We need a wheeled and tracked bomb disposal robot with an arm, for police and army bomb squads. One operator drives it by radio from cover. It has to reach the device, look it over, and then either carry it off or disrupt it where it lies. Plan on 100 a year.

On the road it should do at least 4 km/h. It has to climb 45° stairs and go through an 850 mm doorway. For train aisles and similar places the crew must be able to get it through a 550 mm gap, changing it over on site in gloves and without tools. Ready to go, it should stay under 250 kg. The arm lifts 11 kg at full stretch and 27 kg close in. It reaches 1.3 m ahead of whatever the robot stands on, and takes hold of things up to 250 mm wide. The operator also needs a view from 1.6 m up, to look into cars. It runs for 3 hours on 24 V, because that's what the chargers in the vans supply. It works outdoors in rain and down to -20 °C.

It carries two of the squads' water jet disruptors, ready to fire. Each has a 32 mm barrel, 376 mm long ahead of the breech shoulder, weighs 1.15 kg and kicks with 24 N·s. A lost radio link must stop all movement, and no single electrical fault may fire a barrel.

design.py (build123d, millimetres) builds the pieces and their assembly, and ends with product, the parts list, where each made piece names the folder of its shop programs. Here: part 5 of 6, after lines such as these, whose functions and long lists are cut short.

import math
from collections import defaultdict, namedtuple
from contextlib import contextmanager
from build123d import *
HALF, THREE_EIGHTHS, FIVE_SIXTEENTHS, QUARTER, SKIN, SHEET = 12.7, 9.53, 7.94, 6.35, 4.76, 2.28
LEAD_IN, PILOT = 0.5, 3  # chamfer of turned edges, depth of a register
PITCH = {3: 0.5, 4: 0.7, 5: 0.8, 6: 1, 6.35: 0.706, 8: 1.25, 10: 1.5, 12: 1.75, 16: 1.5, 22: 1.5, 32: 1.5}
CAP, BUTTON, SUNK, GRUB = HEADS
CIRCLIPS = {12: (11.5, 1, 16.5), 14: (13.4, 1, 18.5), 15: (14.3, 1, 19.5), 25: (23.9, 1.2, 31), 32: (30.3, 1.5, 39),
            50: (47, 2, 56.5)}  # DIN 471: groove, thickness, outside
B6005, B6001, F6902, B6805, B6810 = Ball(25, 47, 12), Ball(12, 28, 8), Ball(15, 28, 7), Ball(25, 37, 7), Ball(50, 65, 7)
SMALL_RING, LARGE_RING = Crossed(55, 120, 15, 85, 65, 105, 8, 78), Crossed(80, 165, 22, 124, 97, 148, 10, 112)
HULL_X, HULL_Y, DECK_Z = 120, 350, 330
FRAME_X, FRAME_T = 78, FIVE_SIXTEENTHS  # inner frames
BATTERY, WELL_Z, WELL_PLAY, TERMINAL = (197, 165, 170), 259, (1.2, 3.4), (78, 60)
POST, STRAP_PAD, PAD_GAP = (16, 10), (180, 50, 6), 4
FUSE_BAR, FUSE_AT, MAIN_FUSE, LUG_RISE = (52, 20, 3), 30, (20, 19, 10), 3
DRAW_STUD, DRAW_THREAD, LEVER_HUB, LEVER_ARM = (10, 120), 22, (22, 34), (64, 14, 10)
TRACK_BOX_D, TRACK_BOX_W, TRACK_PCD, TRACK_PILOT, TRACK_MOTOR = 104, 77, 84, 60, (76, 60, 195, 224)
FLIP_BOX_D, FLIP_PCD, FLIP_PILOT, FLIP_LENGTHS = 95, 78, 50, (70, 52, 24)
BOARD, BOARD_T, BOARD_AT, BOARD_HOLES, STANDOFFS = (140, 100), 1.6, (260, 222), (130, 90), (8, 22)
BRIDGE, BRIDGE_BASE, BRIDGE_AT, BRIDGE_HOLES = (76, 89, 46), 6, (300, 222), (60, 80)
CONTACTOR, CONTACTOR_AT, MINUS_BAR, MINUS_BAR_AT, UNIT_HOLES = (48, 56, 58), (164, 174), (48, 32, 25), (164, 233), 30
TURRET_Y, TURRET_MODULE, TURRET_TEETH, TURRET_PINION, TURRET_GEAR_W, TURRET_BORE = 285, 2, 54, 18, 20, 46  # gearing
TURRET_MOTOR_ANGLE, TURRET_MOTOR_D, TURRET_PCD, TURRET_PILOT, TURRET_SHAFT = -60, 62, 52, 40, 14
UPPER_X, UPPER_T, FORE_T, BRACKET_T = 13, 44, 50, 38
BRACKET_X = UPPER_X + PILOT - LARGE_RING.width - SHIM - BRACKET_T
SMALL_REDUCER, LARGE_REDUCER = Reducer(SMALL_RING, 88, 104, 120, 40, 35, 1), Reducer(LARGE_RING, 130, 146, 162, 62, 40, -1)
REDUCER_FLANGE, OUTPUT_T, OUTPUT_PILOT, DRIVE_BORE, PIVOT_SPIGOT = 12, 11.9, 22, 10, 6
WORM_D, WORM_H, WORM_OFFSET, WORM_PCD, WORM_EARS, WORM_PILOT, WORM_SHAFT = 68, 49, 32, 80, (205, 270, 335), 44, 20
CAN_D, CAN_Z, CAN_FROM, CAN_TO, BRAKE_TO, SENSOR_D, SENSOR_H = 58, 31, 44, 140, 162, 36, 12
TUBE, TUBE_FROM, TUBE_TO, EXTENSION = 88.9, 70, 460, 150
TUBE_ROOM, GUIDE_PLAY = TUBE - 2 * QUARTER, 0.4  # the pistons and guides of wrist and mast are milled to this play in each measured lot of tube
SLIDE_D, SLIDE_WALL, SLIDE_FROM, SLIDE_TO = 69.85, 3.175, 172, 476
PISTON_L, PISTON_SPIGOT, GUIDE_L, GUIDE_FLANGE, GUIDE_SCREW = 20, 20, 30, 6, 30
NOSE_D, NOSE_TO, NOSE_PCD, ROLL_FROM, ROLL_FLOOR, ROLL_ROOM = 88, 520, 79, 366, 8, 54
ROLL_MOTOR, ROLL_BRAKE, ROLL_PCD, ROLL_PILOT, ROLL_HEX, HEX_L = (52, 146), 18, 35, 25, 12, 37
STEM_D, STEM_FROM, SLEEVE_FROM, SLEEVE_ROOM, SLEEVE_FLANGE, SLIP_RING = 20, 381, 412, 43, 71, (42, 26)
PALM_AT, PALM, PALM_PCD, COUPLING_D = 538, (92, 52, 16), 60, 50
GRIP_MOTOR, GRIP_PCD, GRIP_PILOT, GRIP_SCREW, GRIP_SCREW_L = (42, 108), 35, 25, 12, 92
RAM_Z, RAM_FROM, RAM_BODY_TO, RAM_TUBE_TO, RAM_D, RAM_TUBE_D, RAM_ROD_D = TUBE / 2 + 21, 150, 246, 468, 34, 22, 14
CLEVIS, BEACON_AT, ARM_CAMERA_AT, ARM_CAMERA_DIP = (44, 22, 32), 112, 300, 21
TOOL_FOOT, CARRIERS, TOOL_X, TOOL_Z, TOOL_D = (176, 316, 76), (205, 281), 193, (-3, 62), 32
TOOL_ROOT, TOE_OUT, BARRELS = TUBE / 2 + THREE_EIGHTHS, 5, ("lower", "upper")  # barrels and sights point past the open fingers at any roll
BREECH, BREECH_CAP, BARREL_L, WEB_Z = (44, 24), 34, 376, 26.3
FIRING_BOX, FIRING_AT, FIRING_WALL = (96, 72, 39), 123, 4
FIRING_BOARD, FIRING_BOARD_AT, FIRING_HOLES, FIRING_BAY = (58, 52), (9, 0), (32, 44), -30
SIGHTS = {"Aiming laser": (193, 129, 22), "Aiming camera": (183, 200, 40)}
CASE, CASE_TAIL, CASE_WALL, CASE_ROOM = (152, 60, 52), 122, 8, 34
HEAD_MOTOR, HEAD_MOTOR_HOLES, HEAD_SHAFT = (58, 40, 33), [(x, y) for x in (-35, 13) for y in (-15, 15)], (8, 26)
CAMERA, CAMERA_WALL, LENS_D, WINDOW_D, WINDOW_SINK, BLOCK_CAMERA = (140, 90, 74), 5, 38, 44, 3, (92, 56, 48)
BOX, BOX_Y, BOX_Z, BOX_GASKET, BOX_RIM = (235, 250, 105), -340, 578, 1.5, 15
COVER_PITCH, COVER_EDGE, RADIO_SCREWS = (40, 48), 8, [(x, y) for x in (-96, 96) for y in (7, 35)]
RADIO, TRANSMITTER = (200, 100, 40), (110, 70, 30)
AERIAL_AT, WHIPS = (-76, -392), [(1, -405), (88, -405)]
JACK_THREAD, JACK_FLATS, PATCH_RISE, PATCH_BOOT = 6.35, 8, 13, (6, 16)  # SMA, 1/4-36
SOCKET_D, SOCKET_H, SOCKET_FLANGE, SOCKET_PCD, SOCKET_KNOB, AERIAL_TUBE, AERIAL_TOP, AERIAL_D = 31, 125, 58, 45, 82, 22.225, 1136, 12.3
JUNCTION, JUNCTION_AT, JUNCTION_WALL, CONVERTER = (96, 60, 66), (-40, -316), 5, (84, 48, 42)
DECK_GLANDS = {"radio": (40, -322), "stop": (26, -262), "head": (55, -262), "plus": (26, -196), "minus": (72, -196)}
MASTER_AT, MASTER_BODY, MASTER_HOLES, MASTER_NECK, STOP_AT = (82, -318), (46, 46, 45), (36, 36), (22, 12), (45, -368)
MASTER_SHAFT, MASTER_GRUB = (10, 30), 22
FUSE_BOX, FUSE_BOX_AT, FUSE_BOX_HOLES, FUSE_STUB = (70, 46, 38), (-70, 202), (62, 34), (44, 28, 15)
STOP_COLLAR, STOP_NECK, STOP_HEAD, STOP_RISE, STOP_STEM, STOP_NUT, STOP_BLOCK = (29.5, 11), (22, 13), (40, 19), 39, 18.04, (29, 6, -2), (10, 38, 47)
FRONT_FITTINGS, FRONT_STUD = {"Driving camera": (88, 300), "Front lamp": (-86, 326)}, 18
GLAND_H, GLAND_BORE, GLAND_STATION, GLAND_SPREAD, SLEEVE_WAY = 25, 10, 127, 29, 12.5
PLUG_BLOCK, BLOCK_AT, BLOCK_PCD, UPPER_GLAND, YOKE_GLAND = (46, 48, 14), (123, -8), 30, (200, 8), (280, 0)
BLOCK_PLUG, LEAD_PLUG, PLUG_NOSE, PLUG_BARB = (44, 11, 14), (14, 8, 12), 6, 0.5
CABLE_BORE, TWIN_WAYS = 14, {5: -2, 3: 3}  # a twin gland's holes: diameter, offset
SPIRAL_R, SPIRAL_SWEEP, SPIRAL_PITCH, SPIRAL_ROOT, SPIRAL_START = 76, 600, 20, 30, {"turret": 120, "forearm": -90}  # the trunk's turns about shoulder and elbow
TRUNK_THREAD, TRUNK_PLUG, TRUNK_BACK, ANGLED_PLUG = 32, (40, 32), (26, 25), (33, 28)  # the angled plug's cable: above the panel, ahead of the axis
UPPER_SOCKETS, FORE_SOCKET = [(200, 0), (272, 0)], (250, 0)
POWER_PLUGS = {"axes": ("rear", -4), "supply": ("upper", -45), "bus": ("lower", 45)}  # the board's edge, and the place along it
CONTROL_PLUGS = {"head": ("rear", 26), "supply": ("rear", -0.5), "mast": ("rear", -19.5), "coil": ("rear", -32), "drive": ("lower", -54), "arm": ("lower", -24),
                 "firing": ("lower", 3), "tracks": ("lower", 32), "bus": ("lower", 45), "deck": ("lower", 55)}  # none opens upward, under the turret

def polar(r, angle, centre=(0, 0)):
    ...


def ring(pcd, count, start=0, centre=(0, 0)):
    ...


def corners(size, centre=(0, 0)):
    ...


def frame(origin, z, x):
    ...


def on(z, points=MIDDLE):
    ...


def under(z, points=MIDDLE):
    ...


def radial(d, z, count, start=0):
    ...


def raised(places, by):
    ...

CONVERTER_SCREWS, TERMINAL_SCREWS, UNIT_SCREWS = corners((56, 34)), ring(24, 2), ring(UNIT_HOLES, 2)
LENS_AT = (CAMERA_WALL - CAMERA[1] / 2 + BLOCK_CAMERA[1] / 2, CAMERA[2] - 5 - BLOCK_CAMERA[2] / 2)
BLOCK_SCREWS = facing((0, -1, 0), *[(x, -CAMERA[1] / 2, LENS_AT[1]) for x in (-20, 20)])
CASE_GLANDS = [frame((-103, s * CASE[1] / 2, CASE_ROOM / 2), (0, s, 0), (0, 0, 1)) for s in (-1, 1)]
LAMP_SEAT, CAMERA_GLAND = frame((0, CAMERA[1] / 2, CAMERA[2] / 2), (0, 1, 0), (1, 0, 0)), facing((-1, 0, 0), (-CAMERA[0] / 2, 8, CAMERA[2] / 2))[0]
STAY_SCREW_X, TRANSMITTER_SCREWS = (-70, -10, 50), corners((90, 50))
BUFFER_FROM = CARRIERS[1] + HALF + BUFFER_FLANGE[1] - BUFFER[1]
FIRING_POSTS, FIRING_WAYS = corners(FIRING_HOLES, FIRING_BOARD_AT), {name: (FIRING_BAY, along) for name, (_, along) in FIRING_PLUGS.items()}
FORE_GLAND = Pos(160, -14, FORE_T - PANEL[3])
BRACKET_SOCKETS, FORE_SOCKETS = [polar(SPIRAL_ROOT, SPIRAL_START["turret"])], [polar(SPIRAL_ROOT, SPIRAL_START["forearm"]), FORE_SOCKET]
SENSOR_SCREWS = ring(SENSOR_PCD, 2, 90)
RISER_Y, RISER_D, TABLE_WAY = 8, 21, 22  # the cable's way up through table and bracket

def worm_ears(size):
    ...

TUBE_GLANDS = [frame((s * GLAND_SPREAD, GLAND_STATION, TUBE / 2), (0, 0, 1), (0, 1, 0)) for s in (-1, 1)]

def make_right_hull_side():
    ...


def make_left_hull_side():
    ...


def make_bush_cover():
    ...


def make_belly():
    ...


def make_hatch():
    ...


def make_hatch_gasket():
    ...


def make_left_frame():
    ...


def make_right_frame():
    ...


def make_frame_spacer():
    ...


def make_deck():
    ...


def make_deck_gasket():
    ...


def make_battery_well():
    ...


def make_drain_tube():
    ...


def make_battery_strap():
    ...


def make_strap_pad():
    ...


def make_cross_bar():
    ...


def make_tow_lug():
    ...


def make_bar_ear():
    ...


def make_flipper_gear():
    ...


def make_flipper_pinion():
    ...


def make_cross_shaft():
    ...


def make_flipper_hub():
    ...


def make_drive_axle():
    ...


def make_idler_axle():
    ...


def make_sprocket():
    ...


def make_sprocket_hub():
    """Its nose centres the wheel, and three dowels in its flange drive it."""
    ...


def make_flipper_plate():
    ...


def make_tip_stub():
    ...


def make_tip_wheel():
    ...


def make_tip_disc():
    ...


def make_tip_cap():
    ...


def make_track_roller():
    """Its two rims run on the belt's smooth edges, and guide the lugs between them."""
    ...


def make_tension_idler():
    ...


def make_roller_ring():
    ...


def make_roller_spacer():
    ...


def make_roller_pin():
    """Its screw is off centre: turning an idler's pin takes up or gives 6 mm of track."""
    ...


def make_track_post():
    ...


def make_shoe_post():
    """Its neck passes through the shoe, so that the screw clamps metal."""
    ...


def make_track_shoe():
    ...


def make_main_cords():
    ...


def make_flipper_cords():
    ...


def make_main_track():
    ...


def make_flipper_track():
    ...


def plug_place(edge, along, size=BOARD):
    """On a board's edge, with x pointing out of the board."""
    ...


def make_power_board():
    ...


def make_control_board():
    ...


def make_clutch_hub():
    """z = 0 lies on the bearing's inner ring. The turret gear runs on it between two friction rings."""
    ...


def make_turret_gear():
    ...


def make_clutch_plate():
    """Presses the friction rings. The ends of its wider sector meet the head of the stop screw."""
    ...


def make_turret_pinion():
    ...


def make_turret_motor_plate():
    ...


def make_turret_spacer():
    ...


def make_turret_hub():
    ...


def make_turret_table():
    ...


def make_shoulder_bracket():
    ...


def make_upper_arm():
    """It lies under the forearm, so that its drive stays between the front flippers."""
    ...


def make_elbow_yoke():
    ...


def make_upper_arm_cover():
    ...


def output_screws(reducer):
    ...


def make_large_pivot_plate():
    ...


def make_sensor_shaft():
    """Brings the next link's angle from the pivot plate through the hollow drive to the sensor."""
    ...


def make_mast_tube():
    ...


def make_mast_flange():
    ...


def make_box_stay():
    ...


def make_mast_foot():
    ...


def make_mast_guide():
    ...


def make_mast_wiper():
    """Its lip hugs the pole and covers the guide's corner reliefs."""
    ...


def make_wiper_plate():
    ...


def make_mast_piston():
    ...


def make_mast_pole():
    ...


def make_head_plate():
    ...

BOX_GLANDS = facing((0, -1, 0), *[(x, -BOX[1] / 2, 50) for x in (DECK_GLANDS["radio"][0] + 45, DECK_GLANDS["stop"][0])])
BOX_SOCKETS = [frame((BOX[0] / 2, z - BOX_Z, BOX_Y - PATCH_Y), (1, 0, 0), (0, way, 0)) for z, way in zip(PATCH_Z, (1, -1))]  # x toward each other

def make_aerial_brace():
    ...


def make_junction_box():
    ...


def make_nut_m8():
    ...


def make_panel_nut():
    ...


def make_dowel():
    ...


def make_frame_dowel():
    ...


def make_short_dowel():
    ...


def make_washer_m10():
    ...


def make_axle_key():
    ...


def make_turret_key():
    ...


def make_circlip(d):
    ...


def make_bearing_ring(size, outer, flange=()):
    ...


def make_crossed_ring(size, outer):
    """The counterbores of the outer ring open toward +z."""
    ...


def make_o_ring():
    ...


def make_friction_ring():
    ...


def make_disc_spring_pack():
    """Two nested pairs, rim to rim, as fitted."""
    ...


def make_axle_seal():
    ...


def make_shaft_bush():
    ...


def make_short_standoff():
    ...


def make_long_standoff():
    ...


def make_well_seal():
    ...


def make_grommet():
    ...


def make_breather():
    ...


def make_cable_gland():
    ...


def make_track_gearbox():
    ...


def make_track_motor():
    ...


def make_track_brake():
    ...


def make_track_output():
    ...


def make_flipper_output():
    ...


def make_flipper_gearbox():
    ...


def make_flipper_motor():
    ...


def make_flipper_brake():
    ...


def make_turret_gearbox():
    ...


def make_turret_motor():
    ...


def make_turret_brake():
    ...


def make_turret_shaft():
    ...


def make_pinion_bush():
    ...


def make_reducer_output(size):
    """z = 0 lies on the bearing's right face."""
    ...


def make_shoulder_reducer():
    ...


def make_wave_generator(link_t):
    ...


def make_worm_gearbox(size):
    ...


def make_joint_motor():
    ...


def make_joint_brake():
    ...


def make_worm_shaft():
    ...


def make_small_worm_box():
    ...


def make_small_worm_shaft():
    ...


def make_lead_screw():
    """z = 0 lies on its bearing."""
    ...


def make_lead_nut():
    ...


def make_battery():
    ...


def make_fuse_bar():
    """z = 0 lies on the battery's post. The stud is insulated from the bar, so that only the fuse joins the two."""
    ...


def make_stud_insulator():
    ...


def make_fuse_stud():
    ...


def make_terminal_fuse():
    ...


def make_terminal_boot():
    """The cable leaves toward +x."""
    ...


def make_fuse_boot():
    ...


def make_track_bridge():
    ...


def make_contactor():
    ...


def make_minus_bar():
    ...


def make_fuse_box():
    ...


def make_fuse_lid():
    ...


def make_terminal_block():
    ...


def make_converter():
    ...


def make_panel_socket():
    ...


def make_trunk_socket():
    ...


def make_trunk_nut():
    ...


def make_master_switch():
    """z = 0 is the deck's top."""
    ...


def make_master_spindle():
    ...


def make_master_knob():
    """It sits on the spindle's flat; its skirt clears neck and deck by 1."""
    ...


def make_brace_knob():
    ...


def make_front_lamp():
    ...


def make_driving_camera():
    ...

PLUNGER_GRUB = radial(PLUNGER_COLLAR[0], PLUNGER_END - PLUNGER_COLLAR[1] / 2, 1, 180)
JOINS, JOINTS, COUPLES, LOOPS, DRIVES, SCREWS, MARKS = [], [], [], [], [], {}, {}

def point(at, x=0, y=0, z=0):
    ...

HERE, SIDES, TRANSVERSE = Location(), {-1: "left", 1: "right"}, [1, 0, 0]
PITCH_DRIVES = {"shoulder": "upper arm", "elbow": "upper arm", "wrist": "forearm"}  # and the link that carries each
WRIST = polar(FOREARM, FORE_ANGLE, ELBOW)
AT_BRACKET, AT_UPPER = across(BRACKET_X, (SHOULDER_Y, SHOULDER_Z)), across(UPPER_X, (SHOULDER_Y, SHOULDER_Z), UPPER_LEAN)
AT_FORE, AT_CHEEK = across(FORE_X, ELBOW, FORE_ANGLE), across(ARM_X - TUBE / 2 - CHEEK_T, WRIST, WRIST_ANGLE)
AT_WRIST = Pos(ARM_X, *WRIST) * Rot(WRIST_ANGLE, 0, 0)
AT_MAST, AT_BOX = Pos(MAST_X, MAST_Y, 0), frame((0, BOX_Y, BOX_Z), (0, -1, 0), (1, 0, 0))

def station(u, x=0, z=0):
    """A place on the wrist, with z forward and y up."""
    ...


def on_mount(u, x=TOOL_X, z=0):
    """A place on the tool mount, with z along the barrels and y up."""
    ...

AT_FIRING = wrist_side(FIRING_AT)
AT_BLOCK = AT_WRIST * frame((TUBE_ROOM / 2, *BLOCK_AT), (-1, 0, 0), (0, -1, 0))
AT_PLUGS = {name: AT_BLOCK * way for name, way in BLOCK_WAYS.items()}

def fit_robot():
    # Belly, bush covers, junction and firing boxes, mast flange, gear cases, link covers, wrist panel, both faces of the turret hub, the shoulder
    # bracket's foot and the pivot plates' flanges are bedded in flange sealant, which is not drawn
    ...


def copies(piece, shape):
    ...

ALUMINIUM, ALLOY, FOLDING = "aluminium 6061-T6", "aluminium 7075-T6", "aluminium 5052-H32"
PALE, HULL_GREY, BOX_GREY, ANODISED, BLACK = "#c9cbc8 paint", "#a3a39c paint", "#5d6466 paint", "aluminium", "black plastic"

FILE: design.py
MADE = {
    (ALUMINIUM, HULL_GREY): ["Left hull side", "Right hull side", "Deck", "Drain tube", "Junction box", "Mast tube", "Mast flange", "Box stay",
                             "Rear carrier", "Front carrier", "Carrier web", "Tool foot"],
    (FOLDING, HULL_GREY): ["Belly", "Hatch", "Battery well", "Bush cover"],
    (ALUMINIUM, PALE): ["Shoulder bracket", "Upper arm", "Elbow yoke", "Forearm", "Wrist cheek", "Wrist tube", "Gear case", "Camera case"],
    (FOLDING, PALE): ["Bracket cover", "Upper arm cover", "Forearm cover", "Mast tilt bracket", "Arm tilt bracket", "Camera cover", "Wrist panel", "Wiper plate",
                      "Wrist hatch"],
    (FOLDING, BOX_GREY): ["Radio box", "Box rim", "Box cover"],
    (FOLDING, "black paint"): ["Blanking plate"],
    (ALUMINIUM, "black paint"): ["Firing box"],
    (ALUMINIUM, ANODISED): ["Left frame", "Right frame", "Frame spacer", "Sprocket", "Flipper plate", "Tip wheel", "Tip disc", "Tip cap", "Roller pin",
                            "Track post", "Shoe post", "Guard disc", "Turret motor plate", "Turret spacer", "Turret hub", "Turret table", "Tube plug",
                            "Roll housing", "Roll spacer", "Roll cap", "Ram clevis", "Palm", "Palm plate", "Finger", "Mast foot", "Mast pole",
                            "Outer spacer", "Slide tube", "Head plate", "Aerial socket", "Aerial tube", "Aerial brace", "Roller spacer",
                            "Follower link", "Roller ring", "Aerial ferrule"],
    (ALLOY, ANODISED): ["Sprocket hub", "Wheel hub", "Large pivot plate", "Small pivot plate", "Roll sleeve", "Head spindle", "Crank link"],
    ("alloy steel 42CrMo4", "blackened steel"): ["Flipper gear", "Flipper pinion", "Cross shaft", "Clutch hub", "Turret gear", "Turret pinion"],  # bar comes quenched and tempered
    ("alloy steel 42CrMo4", "zinc steel"): ["Drive axle", "Idler axle", "Flipper hub", "Tip stub", "Link post"],
    ("mild steel S235", "zinc steel"): ["Cross bar", "Tow lug", "Bar ear"],
    ("mild steel S235", "black paint"): ["Battery strap"],
    ("stainless steel 304", "stainless steel"): ["Sensor shaft", "Clutch plate"],
    ("phosphor bronze", "bronze"): ["Crosshead"],
    ("acetal (POM)", "#d4d2c8 plastic"): ["Track roller", "Tension idler", "Slide guide", "Slide piston", "Mast guide", "Mast piston", "Track shoe"],
    ("rubber CR", "black rubber"): ["Main track", "Flipper track", "Deck gasket", "Box gasket", "Hatch gasket", "Camera gasket",
                                    "Finger pad", "Mast wiper", "Wrist gasket"],
    ("foam", "black rubber"): ["Strap pad"],  # closed-cell EPDM
    ("FR4", "green"): ["Power board", "Control board", "Firing board"],
}


def female(m, places, depth):
    return [{"male": False, "d": m, "pitch": PITCH[m], "from": point(p), "to": point(p, z=-depth)} for p in places]


def male(m, start, end):
    return [{"male": True, "d": m, "pitch": PITCH[m], "from": [0, 0, start], "to": [0, 0, end]}]


def reducer_entries(joint_name, size, grams):
    return [(f"{joint_name} reducer", "steel", PALE, grams[0], female(5, on(REDUCER_FLANGE, worm_ears(size)), 11)),
            (f"{joint_name} wave generator", "steel", "steel", 60),
            (f"{joint_name} output", "steel", "steel", grams[1], female(8, under(0, output_screws(size)), OUTPUT_T))]


def crossed_entries(name, size, grams):
    return [(f"{name} crossed bearing outer", "bearing steel", "ground steel", grams[0]),
            (f"{name} crossed bearing inner", "bearing steel", "ground steel", grams[1], female(5, on(size.width, ring(size.inner_pcd, size.screws)), size.width))]


SMALL_WORM_THREADS = female(4, on(0, HEAD_MOTOR_HOLES), 7)
BOUGHT = {  # as sold: its pieces, each with material, finish, grams and threads
    "bevel planetary gear motor 24 V 600 W, 40:1, 75 rpm, 75 N m, hollow shaft 25, spring brake and encoder": [
        ("Track gearbox", "steel", "grey paint", 2900, female(6, on(0, ring(TRACK_PCD, 6, 30)), 14)), ("Track motor", "steel", "black paint", 2900),
        ("Track brake", "steel", "zinc steel", 600), ("Track output", "steel", "steel", 320)],
    "planetary gear motor 24 V 150 W, 500:1, 170 N m, hollow shaft 25, spring brake and potentiometer": [
        ("Flipper gearbox", "steel", "grey paint", 2500, female(6, on(0, ring(FLIP_PCD, 4)), 14)), ("Flipper motor", "steel", "black paint", 1300),
        ("Flipper brake", "steel", "zinc steel", 450), ("Flipper output", "steel", "steel", 320)],
    "planetary gear motor 62 mm, 24 V 60 W, 400:1, 50 N m, spring brake and potentiometer": [
        ("Turret gearbox", "steel", "steel", 1200, female(5, on(0, ring(TURRET_PCD, 4)), 11)), ("Turret motor", "steel", "black paint", 650),
        ("Turret brake", "steel", "zinc steel", 180), ("Turret shaft", "steel", "steel", 70)],
    "worm gear motor 24 V 150 W, 15:1, 5.5 N m, hollow shaft, spring brake": [
        *[(f"{hand} worm gearbox", "aluminium", "#b4b6b4 paint", 650, female(3, on(WORM_H, SENSOR_SCREWS), 7)) for hand in ("Left", "Right")],
        ("Joint motor", "steel", "#a9cfe0 paint", 1000), ("Joint brake", "steel", "zinc steel", 230), ("Worm shaft", "steel", "steel", 115)],
    "sealed absolute angle sensor 5 V, 360 degrees, sprung 1/4 inch hexagon socket": [("Joint sensor", "aluminium", ANODISED, 30), ("Sensor rotor", "PBT", BLACK, 2)],
    "strain wave reducer size 40, 120:1, 586 N m mean, 802 peak": reducer_entries("Shoulder", LARGE_REDUCER, (2900, 410)),
    "strain wave reducer size 32, 120:1, 281 N m mean, 459 peak": reducer_entries("Elbow", SMALL_REDUCER, (1500, 170)),
    "strain wave reducer size 32, 100:1, 281 N m mean, 433 peak": reducer_entries("Wrist", SMALL_REDUCER, (1600, 170)),
    "planetary gear motor 52 mm, 24 V 40 W, 400:1, 25 N m, spring brake and encoder": [
        ("Roll gearbox", "steel", "steel", 800, female(4, on(0, ring(ROLL_PCD, 4, 45)), 11)), ("Roll motor", "steel", "zinc steel", 400),
        ("Roll brake", "steel", "zinc steel", 120), ("Roll shaft", "steel", "steel", 50)],
    "spindle gear motor 42 mm, 24 V 60 W, 50 rpm, 8.8 N m, M12 lead screw on thrust bearings": [
        ("Grip gearbox", "steel", "steel", 320, female(4, on(0, ring(GRIP_PCD, 4, 45)), 11)), ("Grip motor", "steel", "zinc steel", 290),
        ("Grip spindle", "stainless steel", "steel", 85, male(GRIP_SCREW, 20, GRIP_SCREW_L))],
    "in-line electric linear actuator 24 V 20 W, 400 N, 20 mm/s, stroke 150, end switches": [
        ("Ram motor", "aluminium", "black paint", 380), ("Ram tube", "aluminium", ANODISED, 200),
        ("Ram rod", "stainless steel", "stainless steel", 160, female(8, on(NOSE_TO - RAM_FROM), 16))],
    "worm gear motor 24 V 30 W, 250 rpm, 0.7 N m, 58 x 40, encoder": [
        ("Mast gearmotor", "zinc alloy", "zinc alloy", 400, SMALL_WORM_THREADS), ("Mast motor shaft", "steel", "steel", 18)],
    "worm gear motor 24 V 14 W, 10 rpm, 3.5 N m, 58 x 40, potentiometer": [
        ("Head gearmotor", "zinc alloy", "zinc alloy", 390, SMALL_WORM_THREADS), ("Head motor shaft", "steel", "steel", 18)],
    "lead screw Tr12x6 with bronze nut, end and nut machined": [("Lead screw", "stainless steel", "steel", 520), ("Lead nut", "bronze", "bronze", 52)],
    "through-bore slip ring 20 x 42, 4 ways, 5 A": [("Slip ring stator", "aluminium", "black paint", 50), ("Slip ring rotor", "brass", "brass", 35)],
    "bolted crossed roller bearing 55 x 120 x 15, sealed, static 29.5 kN": crossed_entries("Small", SMALL_RING, (631, 369)),
    "bolted crossed roller bearing 80 x 165 x 22, sealed, static 50.9 kN": crossed_entries("Large", LARGE_RING, (1479, 1121)),
    "thin section bearing 50 x 65 x 7, radial, sealed": [("Bearing 6810 outer", "bearing steel", "ground steel", 32), ("Bearing 6810 inner", "bearing steel", "ground steel", 20)],
    "flanged ball bearing 15 x 28 x 7, sealed, static 2.25 kN": [
        ("Bearing F6902 outer", "bearing steel", "ground steel", 13), ("Bearing F6902 inner", "bearing steel", "ground steel", 6)],
    "pneumatic wheel 14 x 4.50-6, knobbly tyre on a four-bolt steel rim": [
        ("Tyre", "rubber", "black rubber", 2500), ("Rim", "steel", "white paint", 1400), ("Valve", "rubber", "black rubber", 10)],
    "flat clamping lever 64, red, with stainless stud M10 x 120": [
        ("Wheel lever", "stainless steel", "#c8203c paint", 190, male(DRAW_STUD[0], 0, -DRAW_STUD[1]))],
    "endless aramid cord ply 1587.5 x 34 x 1.2, dipped for bonding to rubber, breaks at 25 kN": [
        (f"{name} cords", "aramid", "black rubber", 60) for name in ("Main", "Flipper")],
    "self-adhesive sealing strip 12.7 x 1.5, EPDM": [("Well seal", "rubber", "black rubber", 24)],
    "grommet for a 15 mm hole and a 9.5 mm tube, EPDM": [("Grommet", "rubber", "black rubber", 2)],
    "rain collar for a 22 mm tube, EPDM": [("Rain collar", "rubber", "black rubber", 4)],
    "breather drain plug M16 x 1.5, IP66": [("Breather", "stainless steel", "stainless steel", 15, male(16, 0, -8))],
    "rotary shaft seal 30 x 47 x 7, type AS, nbr": [("Axle seal", "rubber", "black rubber", 16)],
    "flanged sintered bronze bush 20 x 26 x 14": [("Shaft bush", "sintered bronze", "bronze", 25)],
    "parallel key DIN 6885 A 8 x 7 x 40": [("Axle key", "steel C45", "steel", 17)],
    "parallel key DIN 6885 A 5 x 5 x 28": [("Turret key", "steel C45", "steel", 5.3)],
    "hardened dowel pin ISO 8734 8 x 50": [("Link pin", "steel", "ground steel", 20)],
    "torque limiter friction ring 100 x 80 x 1.5, dry, friction 0.35": [("Friction ring", "phenolic", "#4a3c30 plastic", 8)],
    "pack of four disc springs DIN 2093 A 12.5, 3.4 high when free": [("Disc spring pack", "spring steel", "blackened spring steel", 2)],
    "sintered bronze bush 14 x 20 x 10": [("Pinion bush", "sintered bronze", "bronze", 11)],
    **{f"shaft circlip DIN 471 {d} x {thick}": [(f"Circlip {d}", "spring steel", "blackened spring steel", round(d * d / 280, 1))] for d, (_, thick, _) in CIRCLIPS.items()},
    **{f"hexagon standoff M3 x {length}, male and female": [(f"{name} standoff", "brass", "nickel", length / 5, male(3, 0, -6) + female(3, on(length), 6))]
       for name, length in zip(("Short", "Long"), STANDOFFS)},
    "cable gland M16 x 1.5, IP68": [("Cable gland", "PA6", BLACK, 9, male(16, 0, -8))],
    "cable gland M16 x 1.5, IP68, insert for a 5 and a 3 mm lead": [("Twin gland", "PA6", BLACK, 9, male(16, 0, -8))],
    "cable gland M16 x 1.5, IP68, insert for a 5 mm lead": [("Aerial gland", "PA6", BLACK, 9, male(16, 0, -8))],
    "sealed SMA bulkhead jack": [("Patch jack", "brass", "nickel", 4, male(JACK_THREAD, 0, -8) + male(JACK_THREAD, 2, 8))],
    "panel nut 1/4-36": [("Jack nut", "brass", "nickel", 0.4, female(JACK_THREAD, on(2), 2))],
    "sealed right-angle SMA plug with boot": [("Patch plug", "brass", "black rubber", 6, female(JACK_THREAD, under(3), 5))],
    "panel nut M16 x 1.5": [("Panel nut", "brass", "nickel", 7, female(16, on(4), 4))],
    "sealed lead-acid battery 12 V 40 Ah": [
        ("Battery", "ABS", "#dcdee2 plastic", 12500, female(6, on(BATTERY[2] + POST[1], [(s * TERMINAL[0], TERMINAL[1]) for s in SIDES]), 12))],
    "battery terminal fuse 200 A, 58 V, for an M8 stud": [("Terminal fuse", "ceramic", "white plastic", 16)],
    "terminal fuse holder 300 A with insulated M8 stud": [
        ("Fuse bar", "copper", "nickel", 24), ("Stud insulator", "PBT", BLACK, 2), ("Fuse stud", "stainless steel", "stainless steel", 12, male(8, 5, 22))],
    "insulating boot for a 16 mm battery post, 21 high": [("Terminal boot", "rubber", "black rubber", 6)],
    "insulating boot 58 x 26 x 35": [("Fuse boot", "rubber", "black rubber", 24)],
    "dual motor driver 24 V, 2 x 60 A, 120 A peak, brake outputs and encoder inputs": [("Track bridge", "aluminium", "black paint", 240)],
    "contactor 24 V coil, 250 A, with a diode that returns braking current": [("Contactor", "PBT", BLACK, 380, female(4, under(0, UNIT_SCREWS), 9))],
    "insulated copper bus bar 250 A": [("Minus bar", "PBT", BLACK, 110, female(4, under(0, UNIT_SCREWS), 9))],
    "sealed blade fuse box IP67, 8 ways on two 100 A buses, return stud, latched lid": [("Fuse box", "PBT", BLACK, 110), ("Fuse lid", "PBT", BLACK, 22)],
    "terminal block, 18 ways, 20 A": [("Terminal block", "PBT", BLACK, 60, female(4, under(0, TERMINAL_SCREWS), 9))],
    "terminal block with keyed plugs, 28 ways, 5 A": [("Plug block", "PBT", BLACK, 35, female(4, under(0, ring(BLOCK_PCD, 2)), 7))],
    "keyed, latching crimp plug, 28 ways, 5 A": [("Block plug", "PA6", "white plastic", 8)],
    "keyed, latching crimp plug, up to 14 ways": [("Lead plug", "PA6", "white plastic", 2)],
    "data and audio radio 12 V 6 W": [("Radio", "aluminium", ANODISED, 750, female(4, under(0, [(x, y - 21) for x, y in RADIO_SCREWS]), 9))],
    "video switch and transmitter 12 V 8 W": [("Video transmitter", "aluminium", ANODISED, 300, female(4, under(0, TRANSMITTER_SCREWS), 9))],
    "dc converter 24 V to 12 V, 10 A, finned": [("Converter", "aluminium", "#8c8780 paint", 280, female(4, under(0, CONVERTER_SCREWS), 9))],
    "sealed circular panel socket M16": [("Panel socket", "brass", "#4a4636 paint", 35, male(16, 0, -8))],
    "emergency stop button 22 mm, 40 mm head, twist release, 2 NC": [
        ("Stop body", "PA6", BLACK, 14, male(22, -13, -0.5)), ("Stop head", "PA6", "#8e1c18 plastic", 14),
        ("Stop nut", "PA6", "grey plastic", 4, female(22, on(STOP_NUT[2]), STOP_NUT[1])), ("Stop contacts", "PA6", "grey plastic", 28)],
    "battery master switch with rotary knob, 24 V 250 A, two detents 90 degrees apart, four M4 inserts": [
        ("Master switch", "PA6", BLACK, 190, female(4, on(-HALF, corners(MASTER_HOLES)), 9)), ("Master spindle", "stainless steel", "stainless steel", 25),
        ("Master knob", "PA6", BLACK, 50, female(4, radial(40, MASTER_GRUB, 1), 16))],
    "sealed circular jam nut socket M32, 6 contacts of 13 A and 37 of 5 A": [
        ("Trunk socket", "aluminium", "#4a4636 paint", 45, male(TRUNK_THREAD, 0, -11) + male(TRUNK_THREAD, 3, 15))],
    **{f"sealed circular plug M32, keyed, 6 contacts of 13 A and 37 of 5 A, {kind} cable clamp": [(name, "aluminium", "#4a4636 paint", grams, female(TRUNK_THREAD, under(4), 11))]
       for name, kind, grams in (("Trunk plug", "straight", 40), ("Angled trunk plug", "right-angle", 60))},
    "panel nut M32 x 1.5": [("Trunk nut", "aluminium", "#4a4636 paint", 4, female(TRUNK_THREAD, on(4), 4))],
    "sealed key switch M16, 24 V 2 A, key comes out when off": [("Arming switch", "brass", "nickel", 28, male(16, 0, -14))],
    "sealed two-pole panel socket M10, 10 A": [("Firing socket", "brass", "nickel", 14, male(10, 0, -8))],
    "red signal lamp 24 V 1 W, M16": [("Arming lamp", "PC", "#e0243c plastic", 35, male(16, 0, -6))],
    "whip aerial with spring base and loading coil, M16": [("Whip aerial", "stainless steel", "#2c2a2c paint", 190, male(16, 0, -10))],
    "collinear video aerial 2.4 GHz": [("Pole aerial", "glass fibre", "#d8dadc plastic", 160)],
    "ball knob 46 with M8 stud": [("Brace knob", "bakelite", BLACK, 70, male(8, 0, 16))],
    "knurled knob 30 with M4 stud": [("Aerial knob", "bakelite", BLACK, 16, male(4, 0, 7))],
    "LED spot lamp 12 V 10 W, M16 stud": [("Camera lamp", "aluminium", PALE, 180, male(16, 0, -5))],
    "amber LED lamp 12 V 3 W, M16 stud": [("Front lamp", "PC", "#d9731a plastic", 60, male(16, 0, -FRONT_STUD))],
    "sealed speaker 12 V 5 W with amplifier and microphone": [("Speaker", "ABS", BLACK, 170, male(8, 0, -8))],
    "sealed driving camera 12 V 2 W, M16 stud": [("Driving camera", "aluminium", PALE, 170, male(16, 0, -FRONT_STUD))],
    "zoom block camera 12 V 4 W, colour and infrared": [("Zoom camera", "steel", "black paint", 240, female(4, raised(BLOCK_SCREWS, -CAMERA_WALL), 7))],
    "glass window 44 x 2": [("Camera window", "glass", "clear", 7.5)],
    "hydraulic recoil brake for a 32 mm barrel, stroke 130, 2.3 kN, 270 J, return spring preloaded to 60 N": [
        ("Recoil buffer", "aluminium", ANODISED, 370), ("Buffer plunger", "aluminium", ANODISED, 140, female(4, PLUNGER_GRUB, 6))],
    "water jet disruptor for a recoil mount, outside only": [("Disruptor", "aluminium", "stainless steel", 950), ("Disruptor cap", "brass", "brass", 200)],
    "aiming camera 12 V 2 W": [("Aiming camera", "aluminium", ANODISED, 150)],
    "aiming laser 12 V 0.3 W": [("Aiming laser", "aluminium", ANODISED, 60)],
}
STANDARD = {"Nut M4": "ISO4032 M4", "Ram pin": "ISO2338 6x20", "Dowel": "ISO2338 8x24", "Short dowel": "ISO2338 6x12",
            "Frame dowel": "ISO2338 8x40", "Nut M3": "ISO4032 M3", "Nut M8": "ISO4032 M8", "Washer M10": "ISO7089 M10", "Wave washer": "DIN137 M6",
            "O-ring": "ORING 26x3",
            **{f"Bearing {number} {race}": f"BEARING {number}" for number in (6001, 6005, 6805) for race in ("outer", "inner")}}


def piece_list():
    pieces = {name: {"folder": name.lower().replace(" ", "_"), "material": material, "finish": finish} for (material, finish), names in MADE.items() for name in names}
    for sold, entries in BOUGHT.items():
        for name, *facts in entries:
            pieces[name] = {"bought": sold, **dict(zip(("material", "finish", "grams", "threads"), facts))}
    pieces.update({name: {"bought": sold} for name, sold in STANDARD.items()})
    # Cap screws are class 12.9 with zinc flake, the others stainless A2-70; all are set with medium threadlocker, which seals them too.
    pieces.update({name: {"bought": f"{kind} M{m}x{length}", "finish": "zinc steel" if kind == CAP else "stainless steel"}
                   for name, (kind, m, length) in SCREWS.items()})
    return pieces


# Harness. A run is a list of (body, corner)
CABLES, BEND, RED = [], 3.1, "#a82420 plastic"
MAIN, TRACK_LEAD, HEAVY, LEAD, WIRE = 10, 9, 7, 5, 3
TRUNKS = {"shoulder": 13, "elbow": 12, "wrist": 10}  # 42, 38 and 27 cores cross these joints
TRUNK_FORK = (18, 290, 200)  # below the turret, where its branches part for the boards
PAN_TURNS, PAN_TURNS_OUT = 4, 26  # sprung turns beside the pan case's gland let its lead wrap round the head


def run(body, at, *spots):
    return [(body, Vector(point(at, *spot))) for spot in spots]


def in_hull(*spots):
    return run("hull", HERE, *spots)


def cable(d, *runs, finish="black rubber", swept=False):
    """Lays a cable along the runs, with each corner rounded; swept: as widely as its legs allow."""
    spots = [spot for part in runs for spot in part]
    legs = [b - a for (_, a), (_, b) in zip(spots, spots[1:])]
    through = []
    for (body, p), before, after in zip(spots, legs[:1] + legs, legs + legs[-1:]):
        a, b = before.normalized(), after.normalized()
        setback = BEND * d * (a - b).length / (a + b).length
        if swept and setback:
            setback = max(setback, min(before.length, after.length) / 2)
        for q, way in ((p - a * setback, a), (p + b * setback, b)):
            if not through or math.dist(q, through[-1][1]) > 1:
                through.append([body, [round(v, 2) for v in q], [round(v, 4) for v in way]])
    CABLES.append({"d": d, "finish": finish, "through": through})


def coil(bodies, at, d, turns, pitch):
    """A spring lead about z that starts on +x; its first half lies on one body, the rest on the other."""
    return [spot for k in range(4 * turns) for spot in run(bodies[k >= 2 * turns], at, (*polar(BEND * d * math.sqrt(2), 45 + 90 * k), pitch * k / 4))]


def spiral(body):
    """The trunk is set in turns about the joint's axis, with a 2 mm spring wire laid in. As the arm unfolds they wind in
    to a radius of 52 like a clock spring: it bends, and isn't twisted."""
    (rise, reach), pace = ANGLED_PLUG, 30
    first = (SPIRAL_R + SPIRAL_ROOT) / 2 - reach ** 2 / (SPIRAL_R - SPIRAL_ROOT) / 2  # the arc from the plug out to the full radius
    centre = (SPIRAL_ROOT - first, reach)
    spots = run(body, MARKS[body, "spiral"], (SPIRAL_ROOT, reach, rise))
    for angle in range(pace // 2, SPIRAL_SWEEP, pace):
        r, middle = (first, centre) if angle < math.degrees(math.atan2(reach, centre[0])) else (SPIRAL_R, (0, 0))
        corner = (*polar(r / math.cos(math.radians(pace / 2)), angle, middle), rise + SPIRAL_PITCH * (angle - pace / 2) / 360)
        spots += run(body if angle < SPIRAL_SWEEP / 2 else "upper arm", MARKS[body, "spiral"], corner)
    return spots


def plugged(board_name, plug, length, aside_by=0, depth=0):
    plugs = CONTROL_PLUGS if board_name.startswith("Control") else POWER_PLUGS
    return run("hull", MARKS[board_name] * plug_place(*plugs[plug]), (-depth, aside_by, 4.5), (length, aside_by, 4.5))


def fused(across_by, along_by):
    """A way on the fuse box's underside."""
    return in_hull((FUSE_BOX_AT[0] + across_by, FUSE_BOX_AT[1] + along_by, DECK_Z - FUSE_STUB[2]))


def terminal(way, low):
    return in_hull((JUNCTION_AT[0] + 9 * way, -301, 338), (JUNCTION_AT[0] + 9 * way, -301, low))


def lay_supply():
    x, y, z = TERMINAL[0], BATTERY[1] / 2 + TERMINAL[1] - 6, WELL_Z + BATTERY[2] + POST[1] + LUG_RISE
    plus, minus, stud_z, bridge_y = DECK_GLANDS["plus"], DECK_GLANDS["minus"], z + MAIN_FUSE[2] + 5, BRIDGE_AT[0] - BRIDGE[0] / 2
    contactor_top, bar_top, front = CONTACTOR_AT[1] + CONTACTOR[1] / 2, MINUS_BAR_AT[1] + MINUS_BAR[1] / 2, CONTACTOR_AT[0] + CONTACTOR[0] / 2
    cable(MAIN, in_hull((-x, y, z), (-x, -y, z)))
    cable(MAIN, in_hull((x, y - FUSE_AT - 0.5, stud_z), (x, 80, stud_z), (plus[0], 25, z), (*plus, z), (*plus, 285), (plus[0], MASTER_AT[1], 285),
                        (MASTER_AT[0] - MASTER_BODY[0] / 2, MASTER_AT[1], 285)))
    cable(MAIN, in_hull((68, MASTER_AT[1] + MASTER_BODY[1] / 2, 282), (66, -270, 282), (60, -205, 250), (60, 20, 250), (40, 90, 250), (40, 160, 250),
                        (40, 160, contactor_top)), finish=RED)
    cable(MAIN, in_hull((72.5, front, 193), (72.5, bridge_y, 193)), finish=RED)
    cable(MAIN, in_hull((x, -y - 12, z), (x, -y - 24, z), (*minus, z), (*minus, MINUS_BAR_AT[1]), (minus[0], front - MINUS_BAR[0], MINUS_BAR_AT[1])))
    cable(MAIN, in_hull((72.5, front, MINUS_BAR_AT[1]), (72.5, bridge_y, MINUS_BAR_AT[1])))
    cable(HEAVY, in_hull((58, 176, bar_top), (58, 176, 271), (-54, 176, 271)), fused(16, -9))
    cable(LEAD, in_hull((46, 175, contactor_top), (46, 175, 261), (-64, 175, 261)), fused(6, -9), finish=RED)
    cable(HEAVY, in_hull((28, 184, contactor_top), (28, 184, 262), (-73, 184, 262)), fused(-4, -9), finish=RED)
    cable(HEAVY, plugged("Power board-1", "supply", 12, depth=14), fused(4, 7))
    cable(HEAVY, plugged("Power board-2", "supply", 12, depth=14), fused(16, 7))
    cable(LEAD, plugged("Control board-1", "drive", 28), in_hull((-55, 260, 144), (-55, 260, 288), (-80, 210, 288)), fused(-10, 8))
    cable(HEAVY, fused(-16, -9), in_hull((-81, 175.5, 285), (-71.5, 175.5, 240), (-72, -190, 245), (-80, -225, 270), (-84, -270, 290)), terminal(-2, 296)[::-1])
    cable(HEAVY, terminal(-1, 259), in_hull((-71, -255, 257), (-71, -210, 233), (-71, -100, 233), (-30, 125, 240)), plugged("Control board-1", "supply", 22)[::-1])
    cable(WIRE, in_hull((-40, -307, 365), (-40, -318, 365), (-40, -318, 396)))
    for at_x in (-58, -22):
        cable(LEAD, in_hull((at_x, -307, 373), (at_x, -338, 373)))


def lay_box_leads():
    radio, stop = DECK_GLANDS["radio"], DECK_GLANDS["stop"]
    inlet, stop_inlet = (point(AT_BOX * place)[:2] for place in BOX_GLANDS)
    low, high = (AT_BOX * place for place in BOX_SOCKETS)
    cable(HEAVY, terminal(1, 297), in_hull((*radio, 297), (*radio, 380), (*inlet, 402), (*inlet, 485), (inlet[0], -430, 525), (inlet[0], -430, 549)))
    cable(LEAD, terminal(2, 306), in_hull((*stop, 304), (*stop, 385), (*stop_inlet, 402), (*stop_inlet, 612), (*STOP_AT, 642), (*STOP_AT, 656)))
    cable(LEAD, in_hull((0, -412.8, 580), (0, -372.3, 580)))
    cable(WIRE, in_hull((*WHIPS[0], 693), (*WHIPS[0], 680), (WHIPS[0][0], -425, 662), (WHIPS[0][0], -425, 649)))
    cable(WIRE, run("hull", low, (0, 0, (RADIO[0] - BOX[0]) / 2), (0, 0, -8)))
    link = [(PATCH_BOOT[1], 0, PATCH_RISE), (PATCH_BOOT[1] + 5, 0, PATCH_RISE), (PATCH_BOOT[1] + 14, 0, PATCH_RISE + 5)]
    cable(WIRE, run("hull", low, *link), run("hull", high, *link)[::-1])
    cable(WIRE, run("hull", high, (0, 0, -8), (0, 0, -14)), in_hull((*WHIPS[1], 676), (*WHIPS[1], 693)))
    cable(LEAD, in_hull((-40, -357, 613), (-40, -357, 630), (*AERIAL_AT, 675), (*AERIAL_AT, AERIAL_TOP - 60)))


def lay_hull_leads():
    first, second, control, (x, y, z) = "Power board-1", "Power board-2", "Control board-1", TRUNK_FORK
    cable(TRACK_LEAD, in_hull((73, 262, 209.5), (73, 130, 209.5), (73, 48, 194), (66, 33.5, 188)))
    cable(TRACK_LEAD, in_hull((66, 282, 188), (66, 282, 135), (70, 190, 108), (-40, 90, 106), (-40, 20, 106), (-40, 20, 140)))
    cable(HEAVY, plugged(first, "axes", 40, -9), in_hull((55, -60, 238), (55, -245, 240), (55, -265, 231)))
    cable(HEAVY, plugged(first, "axes", 44, 2), in_hull((54, 133, 224), (56, 115, 202.3)))
    cable(HEAVY, plugged(first, "axes", 30, 13), in_hull((-64, 160, 132), (16.5, 210.4, 132)))
    cable(HEAVY, plugged(second, "axes", 24, 15), in_hull((-40, 166, 156), (-40, y + 10, 166), (x - 7, y + 10, 166), (x - 7, y + 2, z)))
    cable(MAIN, plugged(control, "arm", 43), in_hull((x, y, BOARD_AT[1] - BOARD[1] / 2 - 43), TRUNK_FORK))  # a drip loop
    cable(WIRE, plugged(control, "firing", 20), in_hull((x - 8, y - 12, 152), (x - 6, y - 8, 180), (x - 3, y - 5, z)))
    cable(WIRE, plugged(control, "bus", 20), plugged(second, "bus", 20, 2)[::-1])
    cable(WIRE, plugged(second, "bus", 20, -2), plugged(first, "bus", 20)[::-1])
    cable(WIRE, plugged(control, "tracks", 16), in_hull((65, 305, 156), (65, 305, 188)))
    deck_ways = [(22, 317, 157), (22, 317, 270.5), (64, 310, 272)], [(-34, 322, 160), (-34, 336, 180), (-58, 336, 262), (-64, 332, 286)]
    for k, spot in enumerate(FRONT_FITTINGS.values()):
        cable(WIRE, plugged(control, "deck", 15, 2 - 4 * k), in_hull(*deck_ways[k], (*spot, 286), (*spot, DECK_Z - FRONT_STUD)))
    cable(LEAD, plugged(control, "mast", 30), in_hull((-14, 140, 202), (-5, 120, 232), (5, 60, 243), (30, -150, 240), (30, -195, 240), (30, -216, 244)))
    cable(WIRE, plugged(control, "coil", 14), in_hull((FRAME_X - CONTACTOR[2], 176, 190)))


def case_lead(body, drive_name, side, length, aside_by=0):
    """From the motor in a gear case out through one of its glands."""
    return run(body, MARKS[drive_name] * Pos(0, 0, CASE_ROOM / 2 + aside_by), (-92, side * 3, 0), (-103, side * 16, 0), (-103, side * (CASE[1] / 2 + GLAND_H + length), 0))


def lay_camera(name, base, aside_by=0):
    """A few sprung turns give the camera's lead its slack for the whole tilt."""
    at, middle, r = MARKS[name, "camera"], CAMERA[2] / 2, BEND * LEAD
    turns = MARKS[name] * CASE_GLANDS[1] * frame((aside_by + r, 0, GLAND_H + 42), (0, 1, 0), (-1, 0, 0))
    cable(LEAD, case_lead(base, name, 1, 10, aside_by), coil((base, base), turns, LEAD, 3, 9)[:-2],
          run(name, at * CAMERA_GLAND, (0, 0, GLAND_H + 30), (0, 0, (BLOCK_CAMERA[0] - CAMERA[0]) / 2)))
    cable(WIRE, run(name, at, (0, LENS_AT[0] + BLOCK_CAMERA[1] / 2, middle), (0, CAMERA[1] / 2 - CAMERA_WALL, middle)))


def lay_mast_leads():
    head = DECK_GLANDS["head"]
    cable(HEAVY, plugged("Control board-1", "head", 30), in_hull((-10, 100, 251), (48, -100, 251), (48, -190, 250), (48, -192, 297), (*head, 297), (*head, 375)),
          coil(("hull", "mast"), Pos(55, -232, 460) * Rot(0, 0, -90), HEAVY, 13, 15), in_hull((40, -262, 720), (40, -333, 960)), case_lead("mast", "pan", -1, 29)[::-1])
    turns = MARKS["pan"] * CASE_GLANDS[1] * frame((0, BEND * LEAD, GLAND_H + PAN_TURNS_OUT), (-1, 0, 0), (0, -1, 0))
    cable(LEAD, case_lead("mast", "pan", 1, 10), coil(("mast", "mast"), turns, LEAD, PAN_TURNS + 1, -9)[:-3],
          run("pan", HERE, (-140, -152, 1125)), case_lead("pan", "mast tilt", -1, 20)[::-1])
    cable(WIRE, case_lead("pan", "mast tilt", 1, 14, TWIN_WAYS[WIRE]), run("pan", MARKS["speaker"], (-69, 0, 30), (-30, 0, 30)))
    lay_camera("mast tilt", "pan", TWIN_WAYS[LEAD])

def lay_arm_leads():
    """The trunk passes each pitch joint in a plugged spiral or loop on the left, clear of the drive. Each motor's lead branches off behind a socket."""
    def loop_end(body, k, out):
        """From a plug straight out to x = out."""
        at = MARKS[body, "sockets"][k]
        return run(body, at, (0, 0, TRUNK_PLUG[1]), (0, 0, at.position.X - out))

    def brake(name, *spot):
        return run(PITCH_DRIVES[name], MARKS[name], spot)
    x, y, shell, wrist_gland = BRACKET_X + BRACKET_T / 2 - 2, TURRET_Y + RISER_Y, TRUNK_BACK[0] / 2, point(FORE_GLAND)[:2]
    cable(TRUNKS["shoulder"], in_hull(TRUNK_FORK, (*TRUNK_FORK[:2], 230), (-10, TURRET_Y + 3, 343)),
          run("turret", HERE, (x - 1, y, 381), (x, y, 425)), run("turret", AT_BRACKET, (*polar(60, 240, BRACKET_SOCKETS[0]), 14), (*polar(shell, 240, BRACKET_SOCKETS[0]), 14)))
    for k, (name, body) in enumerate((("shoulder", "turret"), ("elbow", "forearm"))):
        turns = spiral(body)
        cable(TRUNKS[name], turns, loop_end("upper arm", k, turns[-1][1].X)[::-1], swept=True)
    cable(TRUNKS["wrist"], loop_end("forearm", 1, -85), run("forearm", HERE, (-120, *WRIST)),
          run("wrist", AT_CHEEK, (*BLOCK_AT, -54)), run("wrist", AT_BLOCK, (0, 0, PLUG_BLOCK[2] + BLOCK_PLUG[2])))
    inlet, outlet = FORE_SOCKETS
    cable(TRUNKS["elbow"], run("upper arm", AT_UPPER, (UPPER_SOCKETS[0][0] + shell, 0, 17), (UPPER_SOCKETS[1][0] - shell, 0, 17)))
    cable(TRUNKS["wrist"], run("forearm", AT_FORE, (*polar(shell, 60, inlet), 17), (18, 0, 17), (outlet[0] - shell, 0, 17)))
    cable(HEAVY, run("upper arm", AT_UPPER, (*UPPER_GLAND, TRUNK_BACK[1]), (*UPPER_GLAND, 96)), brake("shoulder", BRAKE_TO, -22, 40))
    cable(HEAVY, run("upper arm", AT_UPPER, (*YOKE_GLAND, TRUNK_BACK[1]), (*YOKE_GLAND, 136)), brake("elbow", BRAKE_TO - 11, 58.5, 36))
    cable(HEAVY, run("forearm", AT_FORE, (*polar(shell, 18, inlet), 16), (49, wrist_gland[1], 16), (*wrist_gland, 16), (*wrist_gland, 96)), brake("wrist", BRAKE_TO, 20, 34))
    for (name, body), hand in zip(PITCH_DRIVES.items(), (-1, 1, 1)):
        z = WORM_H + SENSOR_H - 5
        cable(WIRE, run(body, MARKS[name], (SENSOR_D / 2, 0, z), (CAN_TO + 2, 8 * hand, z)), brake(name, BRAKE_TO - 8, 14 * hand, CAN_Z + 20))


def lay_wrist_leads():
    def plug(name, length, aside_by=0):
        return run("wrist", AT_PLUGS[name], (aside_by, 0, LEAD_PLUG[2]), (aside_by, 0, LEAD_PLUG[2] + length))

    def left_gland(rise, d):
        return plug("arm camera", room + GLAND_SPREAD, -TWIN_WAYS[d]) + run("wrist", AT_WRIST * TUBE_GLANDS[0], (TWIN_WAYS[d], 0, GLAND_H + rise))

    def right_gland(rise, d):
        return plug("sights", 0, -TWIN_WAYS[d])[:1] + run("wrist", AT_WRIST * TUBE_GLANDS[1], (TWIN_WAYS[d], 0, GLAND_H + rise))
    room, roll_motor, gap = TUBE_ROOM / 2 - PLUG_BLOCK[2] - LEAD_PLUG[2], ROLL_FROM - ROLL_MOTOR[1], ROLL_ROOM / 2 + 2.4
    cable(WIRE, plug("lamp", room), run("wrist", AT_WRIST, (0, BEACON_AT, TUBE / 2 - 6)))
    cable(4, plug("slide", 22), coil(("wrist", "slide"), station(SLIDE_FROM - PISTON_L - 2), 4, 8, 4.4),
          run("slide", station(roll_motor - ROLL_BRAKE), (12, 12, -13), (12, 12, 0)))
    cable(WIRE, run("slide", AT_WRIST, (0, roll_motor + 15, 22), (0, roll_motor + 30, gap), (0, STEM_FROM + 8, gap), (0, STEM_FROM + 15, SLIP_RING[0] / 2)))
    cable(WIRE, run("gripper", station(0), (SLEEVE_WAY, 0, SLEEVE_FROM), (SLEEVE_WAY, 0, PALM_AT - PILOT - GRIP_MOTOR[1])))
    cable(WIRE, left_gland(14, WIRE), run("wrist", AT_WRIST, (-32, RAM_FROM + 25, RAM_Z + 12), (-RAM_D / 2, RAM_FROM + 35, RAM_Z + 3)))
    cable(LEAD, left_gland(55, LEAD), run("wrist", AT_WRIST, (-48, 220, 70), (-48, ARM_CAMERA_AT + 75, 90)), case_lead("wrist", "arm tilt", -1, 20)[::-1])
    lay_camera("arm tilt", "wrist")
    for (x, z, _), rear, rise, d in zip(SIGHTS.values(), (20, 32), (24, 40), (WIRE, LEAD)):
        cable(d, right_gland(rise, d), run("wrist", on_mount(CARRIERS[0] - rear, x, z), (0, 0, -30), (0, 0, 0)))


def lay_firing_leads():
    lid, plug_z, edge = FIRING_BOX[2], STANDOFFS[0] + BOARD_T + 4.5, FIRING_BOARD_AT[0] - FIRING_BOARD[0] / 2
    starts = {name: run("wrist", AT_FIRING, (*FIRING_WAYS[name], z)) for name, z in (("input", -TUBE / 2), ("key", lid - 14), ("lower", lid - 8), ("upper", lid - 8))}
    starts["input"][:0] = run("wrist", AT_PLUGS["firing"], (0, 0, LEAD_PLUG[2]), (0, 0, TUBE_ROOM / 2 - PLUG_BLOCK[2]))
    for name, way in FIRING_WAYS.items():
        cable(WIRE, starts[name], run("wrist", AT_FIRING, (*way, plug_z), (edge, way[1], plug_z)))
    for name, z in zip(BARRELS, TOOL_Z):  # a loop beside each barrel's path rolls back with the recoil
        socket = AT_FIRING * Pos(*FIRING_WAYS[name], lid)
        cable(WIRE, run("wrist", socket, (0, 0, 16), (0, 0, 30), (-70, 0, 30)),
              run(f"{name} barrel", on_mount(BUFFER_FROM - BREECH[1] - BREECH_CAP, z=z), (40, 0, -100), (40, 0, -16), (0, 0, -16), (0, 0, 0)))


def harness():
    for lay in (lay_supply, lay_box_leads, lay_hull_leads, lay_mast_leads, lay_arm_leads, lay_wrist_leads, lay_firing_leads):
        lay()
    return CABLES


if __name__ == "__main__":
    fit_robot()
    assembly = Compound(children=[
        *copies("Left frame", make_left_frame()),  # Left frame
        *copies("Track gearbox", make_track_gearbox()),  # Track gearbox
        *copies("Track motor", make_track_motor()),  # Track motor
        *copies("Track brake", make_track_brake()),  # Track brake
        *copies("Track output", make_track_output()),  # Track output
        *copies("Flipper gearbox", make_flipper_gearbox()),  # Flipper gearbox
        *copies("Flipper motor", make_flipper_motor()),  # Flipper motor
        *copies("Flipper brake", make_flipper_brake()),  # Flipper brake
        *copies("Flipper output", make_flipper_output()),  # Flipper output
        *copies("Short standoff", make_short_standoff()),  # Short standoff
        *copies("Power board", make_power_board()),  # Power board
        *copies("Long standoff", make_long_standoff()),  # Long standoff
        *copies("Control board", make_control_board()),  # Control board
        *copies("Right frame", make_right_frame()),  # Right frame
        *copies("Track bridge", make_track_bridge()),  # Track bridge
        *copies("Contactor", make_contactor()),  # Contactor
        *copies("Minus bar", make_minus_bar()),  # Minus bar
        *copies("Cross shaft", make_cross_shaft()),  # Cross shaft
        *copies("Axle key", make_axle_key()),  # Axle key
        *copies("Flipper pinion", make_flipper_pinion()),  # Flipper pinion
        *copies("Left hull side", make_left_hull_side()),  # Left hull side
        *copies("Shaft bush", make_shaft_bush()),  # Shaft bush
        *copies("Frame dowel", make_frame_dowel()),  # Frame dowel
        *copies("Frame spacer", make_frame_spacer()),  # Frame spacer
        *copies("Small crossed bearing outer", make_crossed_ring(SMALL_RING, outer=True)),  # Small crossed bearing outer
        *copies("Small crossed bearing inner", make_crossed_ring(SMALL_RING, outer=False)),  # Small crossed bearing inner
        *copies("Flipper hub", make_flipper_hub()),  # Flipper hub
        *copies("Bearing 6005 outer", make_bearing_ring(B6005, outer=True)),  # Bearing 6005 outer
        *copies("Bearing 6005 inner", make_bearing_ring(B6005, outer=False)),  # Bearing 6005 inner
        *copies("Drive axle", make_drive_axle()),  # Drive axle
        *copies("Circlip 25", make_circlip(25)),  # Circlip 25
        *copies("Axle seal", make_axle_seal()),  # Axle seal
        *copies("Flipper gear", make_flipper_gear()),  # Flipper gear
        *copies("Idler axle", make_idler_axle()),  # Idler axle
        *copies("Bush cover", make_bush_cover()),  # Bush cover
        *copies("Shoe post", make_shoe_post()),  # Shoe post
        *copies("Track shoe", make_track_shoe()),  # Track shoe
        *copies("Washer M10", make_washer_m10()),  # Washer M10
        *copies("Right hull side", make_right_hull_side()),  # Right hull side
        *copies("Deck gasket", make_deck_gasket()),  # Deck gasket
        *copies("Deck", make_deck()),  # Deck
        *copies("Clutch hub", make_clutch_hub()),  # Clutch hub
        *copies("Short dowel", make_short_dowel()),  # Short dowel
        *copies("Friction ring", make_friction_ring()),  # Friction ring
        *copies("Turret gear", make_turret_gear()),  # Turret gear
        *copies("Clutch plate", make_clutch_plate()),  # Clutch plate
        *copies("Disc spring pack", make_disc_spring_pack()),  # Disc spring pack
        *copies("Pinion bush", make_pinion_bush()),  # Pinion bush
        *copies("Turret spacer", make_turret_spacer()),  # Turret spacer
        *copies("Turret gearbox", make_turret_gearbox()),  # Turret gearbox
        *copies("Turret motor", make_turret_motor()),  # Turret motor
        *copies("Turret brake", make_turret_brake()),  # Turret brake
        *copies("Turret shaft", make_turret_shaft()),  # Turret shaft
        *copies("Turret key", make_turret_key()),  # Turret key
        *copies("Turret motor plate", make_turret_motor_plate()),  # Turret motor plate
        *copies("Turret pinion", make_turret_pinion()),  # Turret pinion
        *copies("Circlip 14", make_circlip(14)),  # Circlip 14
        *copies("Turret hub", make_turret_hub()),  # Turret hub
        *copies("Junction box", make_junction_box()),  # Junction box
        *copies("Converter", make_converter()),  # Converter
        *copies("Terminal block", make_terminal_block()),  # Terminal block
        *copies("Panel socket", make_panel_socket()),  # Panel socket
        *copies("Mast tube", make_mast_tube()),  # Mast tube
        *copies("Mast flange", make_mast_flange()),  # Mast flange
        *copies("Box stay", make_box_stay()),  # Box stay
        *copies("Aerial brace", make_aerial_brace()),  # Aerial brace
        *copies("Brace knob", make_brace_knob()),  # Brace knob
        *copies("Mast pole", make_mast_pole()),  # Mast pole
        *copies("Head plate", make_head_plate()),  # Head plate
        *copies("Mast guide", make_mast_guide()),  # Mast guide
        *copies("Mast wiper", make_mast_wiper()),  # Mast wiper
        *copies("Wiper plate", make_wiper_plate()),  # Wiper plate
        *copies("Mast piston", make_mast_piston()),  # Mast piston
        *copies("Lead screw", make_lead_screw()),  # Lead screw
        *copies("Lead nut", make_lead_nut()),  # Lead nut
        *copies("Bearing 6001 outer", make_bearing_ring(B6001, outer=True)),  # Bearing 6001 outer
        *copies("Bearing 6001 inner", make_bearing_ring(B6001, outer=False)),  # Bearing 6001 inner
        *copies("Circlip 12", make_circlip(12)),  # Circlip 12
        *copies("Mast foot", make_mast_foot()),  # Mast foot
        *copies("Mast gearmotor", make_small_worm_box()),  # Mast gearmotor
        *copies("Mast motor shaft", make_small_worm_shaft()),  # Mast motor shaft
        *copies("Well seal", make_well_seal()),  # Well seal
        *copies("Battery well", make_battery_well()),  # Battery well
        *copies("Drain tube", make_drain_tube()),  # Drain tube
        *copies("Cable gland", make_cable_gland()),  # Cable gland
        *copies("Master switch", make_master_switch()),  # Master switch
        *copies("Master spindle", make_master_spindle()),  # Master spindle
        *copies("O-ring", make_o_ring()),  # O-ring
        *copies("Master knob", make_master_knob()),  # Master knob
        *copies("Fuse box", make_fuse_box()),  # Fuse box
        *copies("Fuse lid", make_fuse_lid()),  # Fuse lid
        *copies("Driving camera", make_driving_camera()),  # Driving camera
        *copies("Front lamp", make_front_lamp()),  # Front lamp
        *copies("Panel nut", make_panel_nut()),  # Panel nut
        *copies("Belly", make_belly()),  # Belly
        *copies("Grommet", make_grommet()),  # Grommet
        *copies("Breather", make_breather()),  # Breather
        *copies("Hatch gasket", make_hatch_gasket()),  # Hatch gasket
        *copies("Hatch", make_hatch()),  # Hatch
        *copies("Cross bar", make_cross_bar()),  # Cross bar
        *copies("Bar ear", make_bar_ear()),  # Bar ear
        *copies("Tow lug", make_tow_lug()),  # Tow lug
        *copies("Flipper plate", make_flipper_plate()),  # Flipper plate
        *copies("Tip stub", make_tip_stub()),  # Tip stub
        *copies("Tip wheel", make_tip_wheel()),  # Tip wheel
        *copies("Tip disc", make_tip_disc()),  # Tip disc
        *copies("Tip cap", make_tip_cap()),  # Tip cap
        *copies("Track roller", make_track_roller()),  # Track roller
        *copies("Bearing 6805 outer", make_bearing_ring(B6805, outer=True)),  # Bearing 6805 outer
        *copies("Bearing 6805 inner", make_bearing_ring(B6805, outer=False)),  # Bearing 6805 inner
        *copies("Roller spacer", make_roller_spacer()),  # Roller spacer
        *copies("Roller pin", make_roller_pin()),  # Roller pin
        *copies("Roller ring", make_roller_ring()),  # Roller ring
        *copies("Sprocket hub", make_sprocket_hub()),  # Sprocket hub
        *copies("Dowel", make_dowel()),  # Dowel
        *copies("Sprocket", make_sprocket()),  # Sprocket
        *copies("Flipper cords", make_flipper_cords()),  # Flipper cords
        *copies("Flipper track", make_flipper_track()),  # Flipper track
        *copies("Tension idler", make_tension_idler()),  # Tension idler
        *copies("Main cords", make_main_cords()),  # Main cords
        *copies("Main track", make_main_track()),  # Main track
        *copies("Track post", make_track_post()),  # Track post
        *copies("Battery", make_battery()),  # Battery
        *copies("Terminal boot", make_terminal_boot()),  # Terminal boot
        *copies("Fuse bar", make_fuse_bar()),  # Fuse bar
        *copies("Stud insulator", make_stud_insulator()),  # Stud insulator
        *copies("Fuse stud", make_fuse_stud()),  # Fuse stud
        *copies("Terminal fuse", make_terminal_fuse()),  # Terminal fuse
        *copies("Nut M8", make_nut_m8()),  # Nut M8
        *copies("Fuse boot", make_fuse_boot()),  # Fuse boot
        *copies("Battery strap", make_battery_strap()),  # Battery strap
        *copies("Strap pad", make_strap_pad()),  # Strap pad
        *copies("Turret table", make_turret_table()),  # Turret table
        *copies("Shoulder bracket", make_shoulder_bracket()),  # Shoulder bracket
        *copies("Large pivot plate", make_large_pivot_plate()),  # Large pivot plate
        *copies("Sensor shaft", make_sensor_shaft()),  # Sensor shaft
        *copies("Upper arm", make_upper_arm()),  # Upper arm
        *copies("Trunk socket", make_trunk_socket()),  # Trunk socket
        *copies("Trunk nut", make_trunk_nut()),  # Trunk nut
        *copies("Upper arm cover", make_upper_arm_cover()),  # Upper arm cover
        *copies("Large crossed bearing outer", make_crossed_ring(LARGE_RING, outer=True)),  # Large crossed bearing outer
        *copies("Large crossed bearing inner", make_crossed_ring(LARGE_RING, outer=False)),  # Large crossed bearing inner
        *copies("Shoulder reducer", make_shoulder_reducer()),  # Shoulder reducer
        *copies("Shoulder wave generator", make_wave_generator(UPPER_T)),  # Shoulder wave generator
        *copies("Shoulder output", make_reducer_output(LARGE_REDUCER)),  # Shoulder output
        *copies("Left worm gearbox", make_worm_gearbox(LARGE_REDUCER)),  # Left worm gearbox
        *copies("Joint motor", make_joint_motor()),  # Joint motor
        *copies("Joint brake", make_joint_brake()),  # Joint brake
        *copies("Worm shaft", make_worm_shaft()),  # Worm shaft
        *copies("Elbow yoke", make_elbow_yoke()),  # Elbow yoke
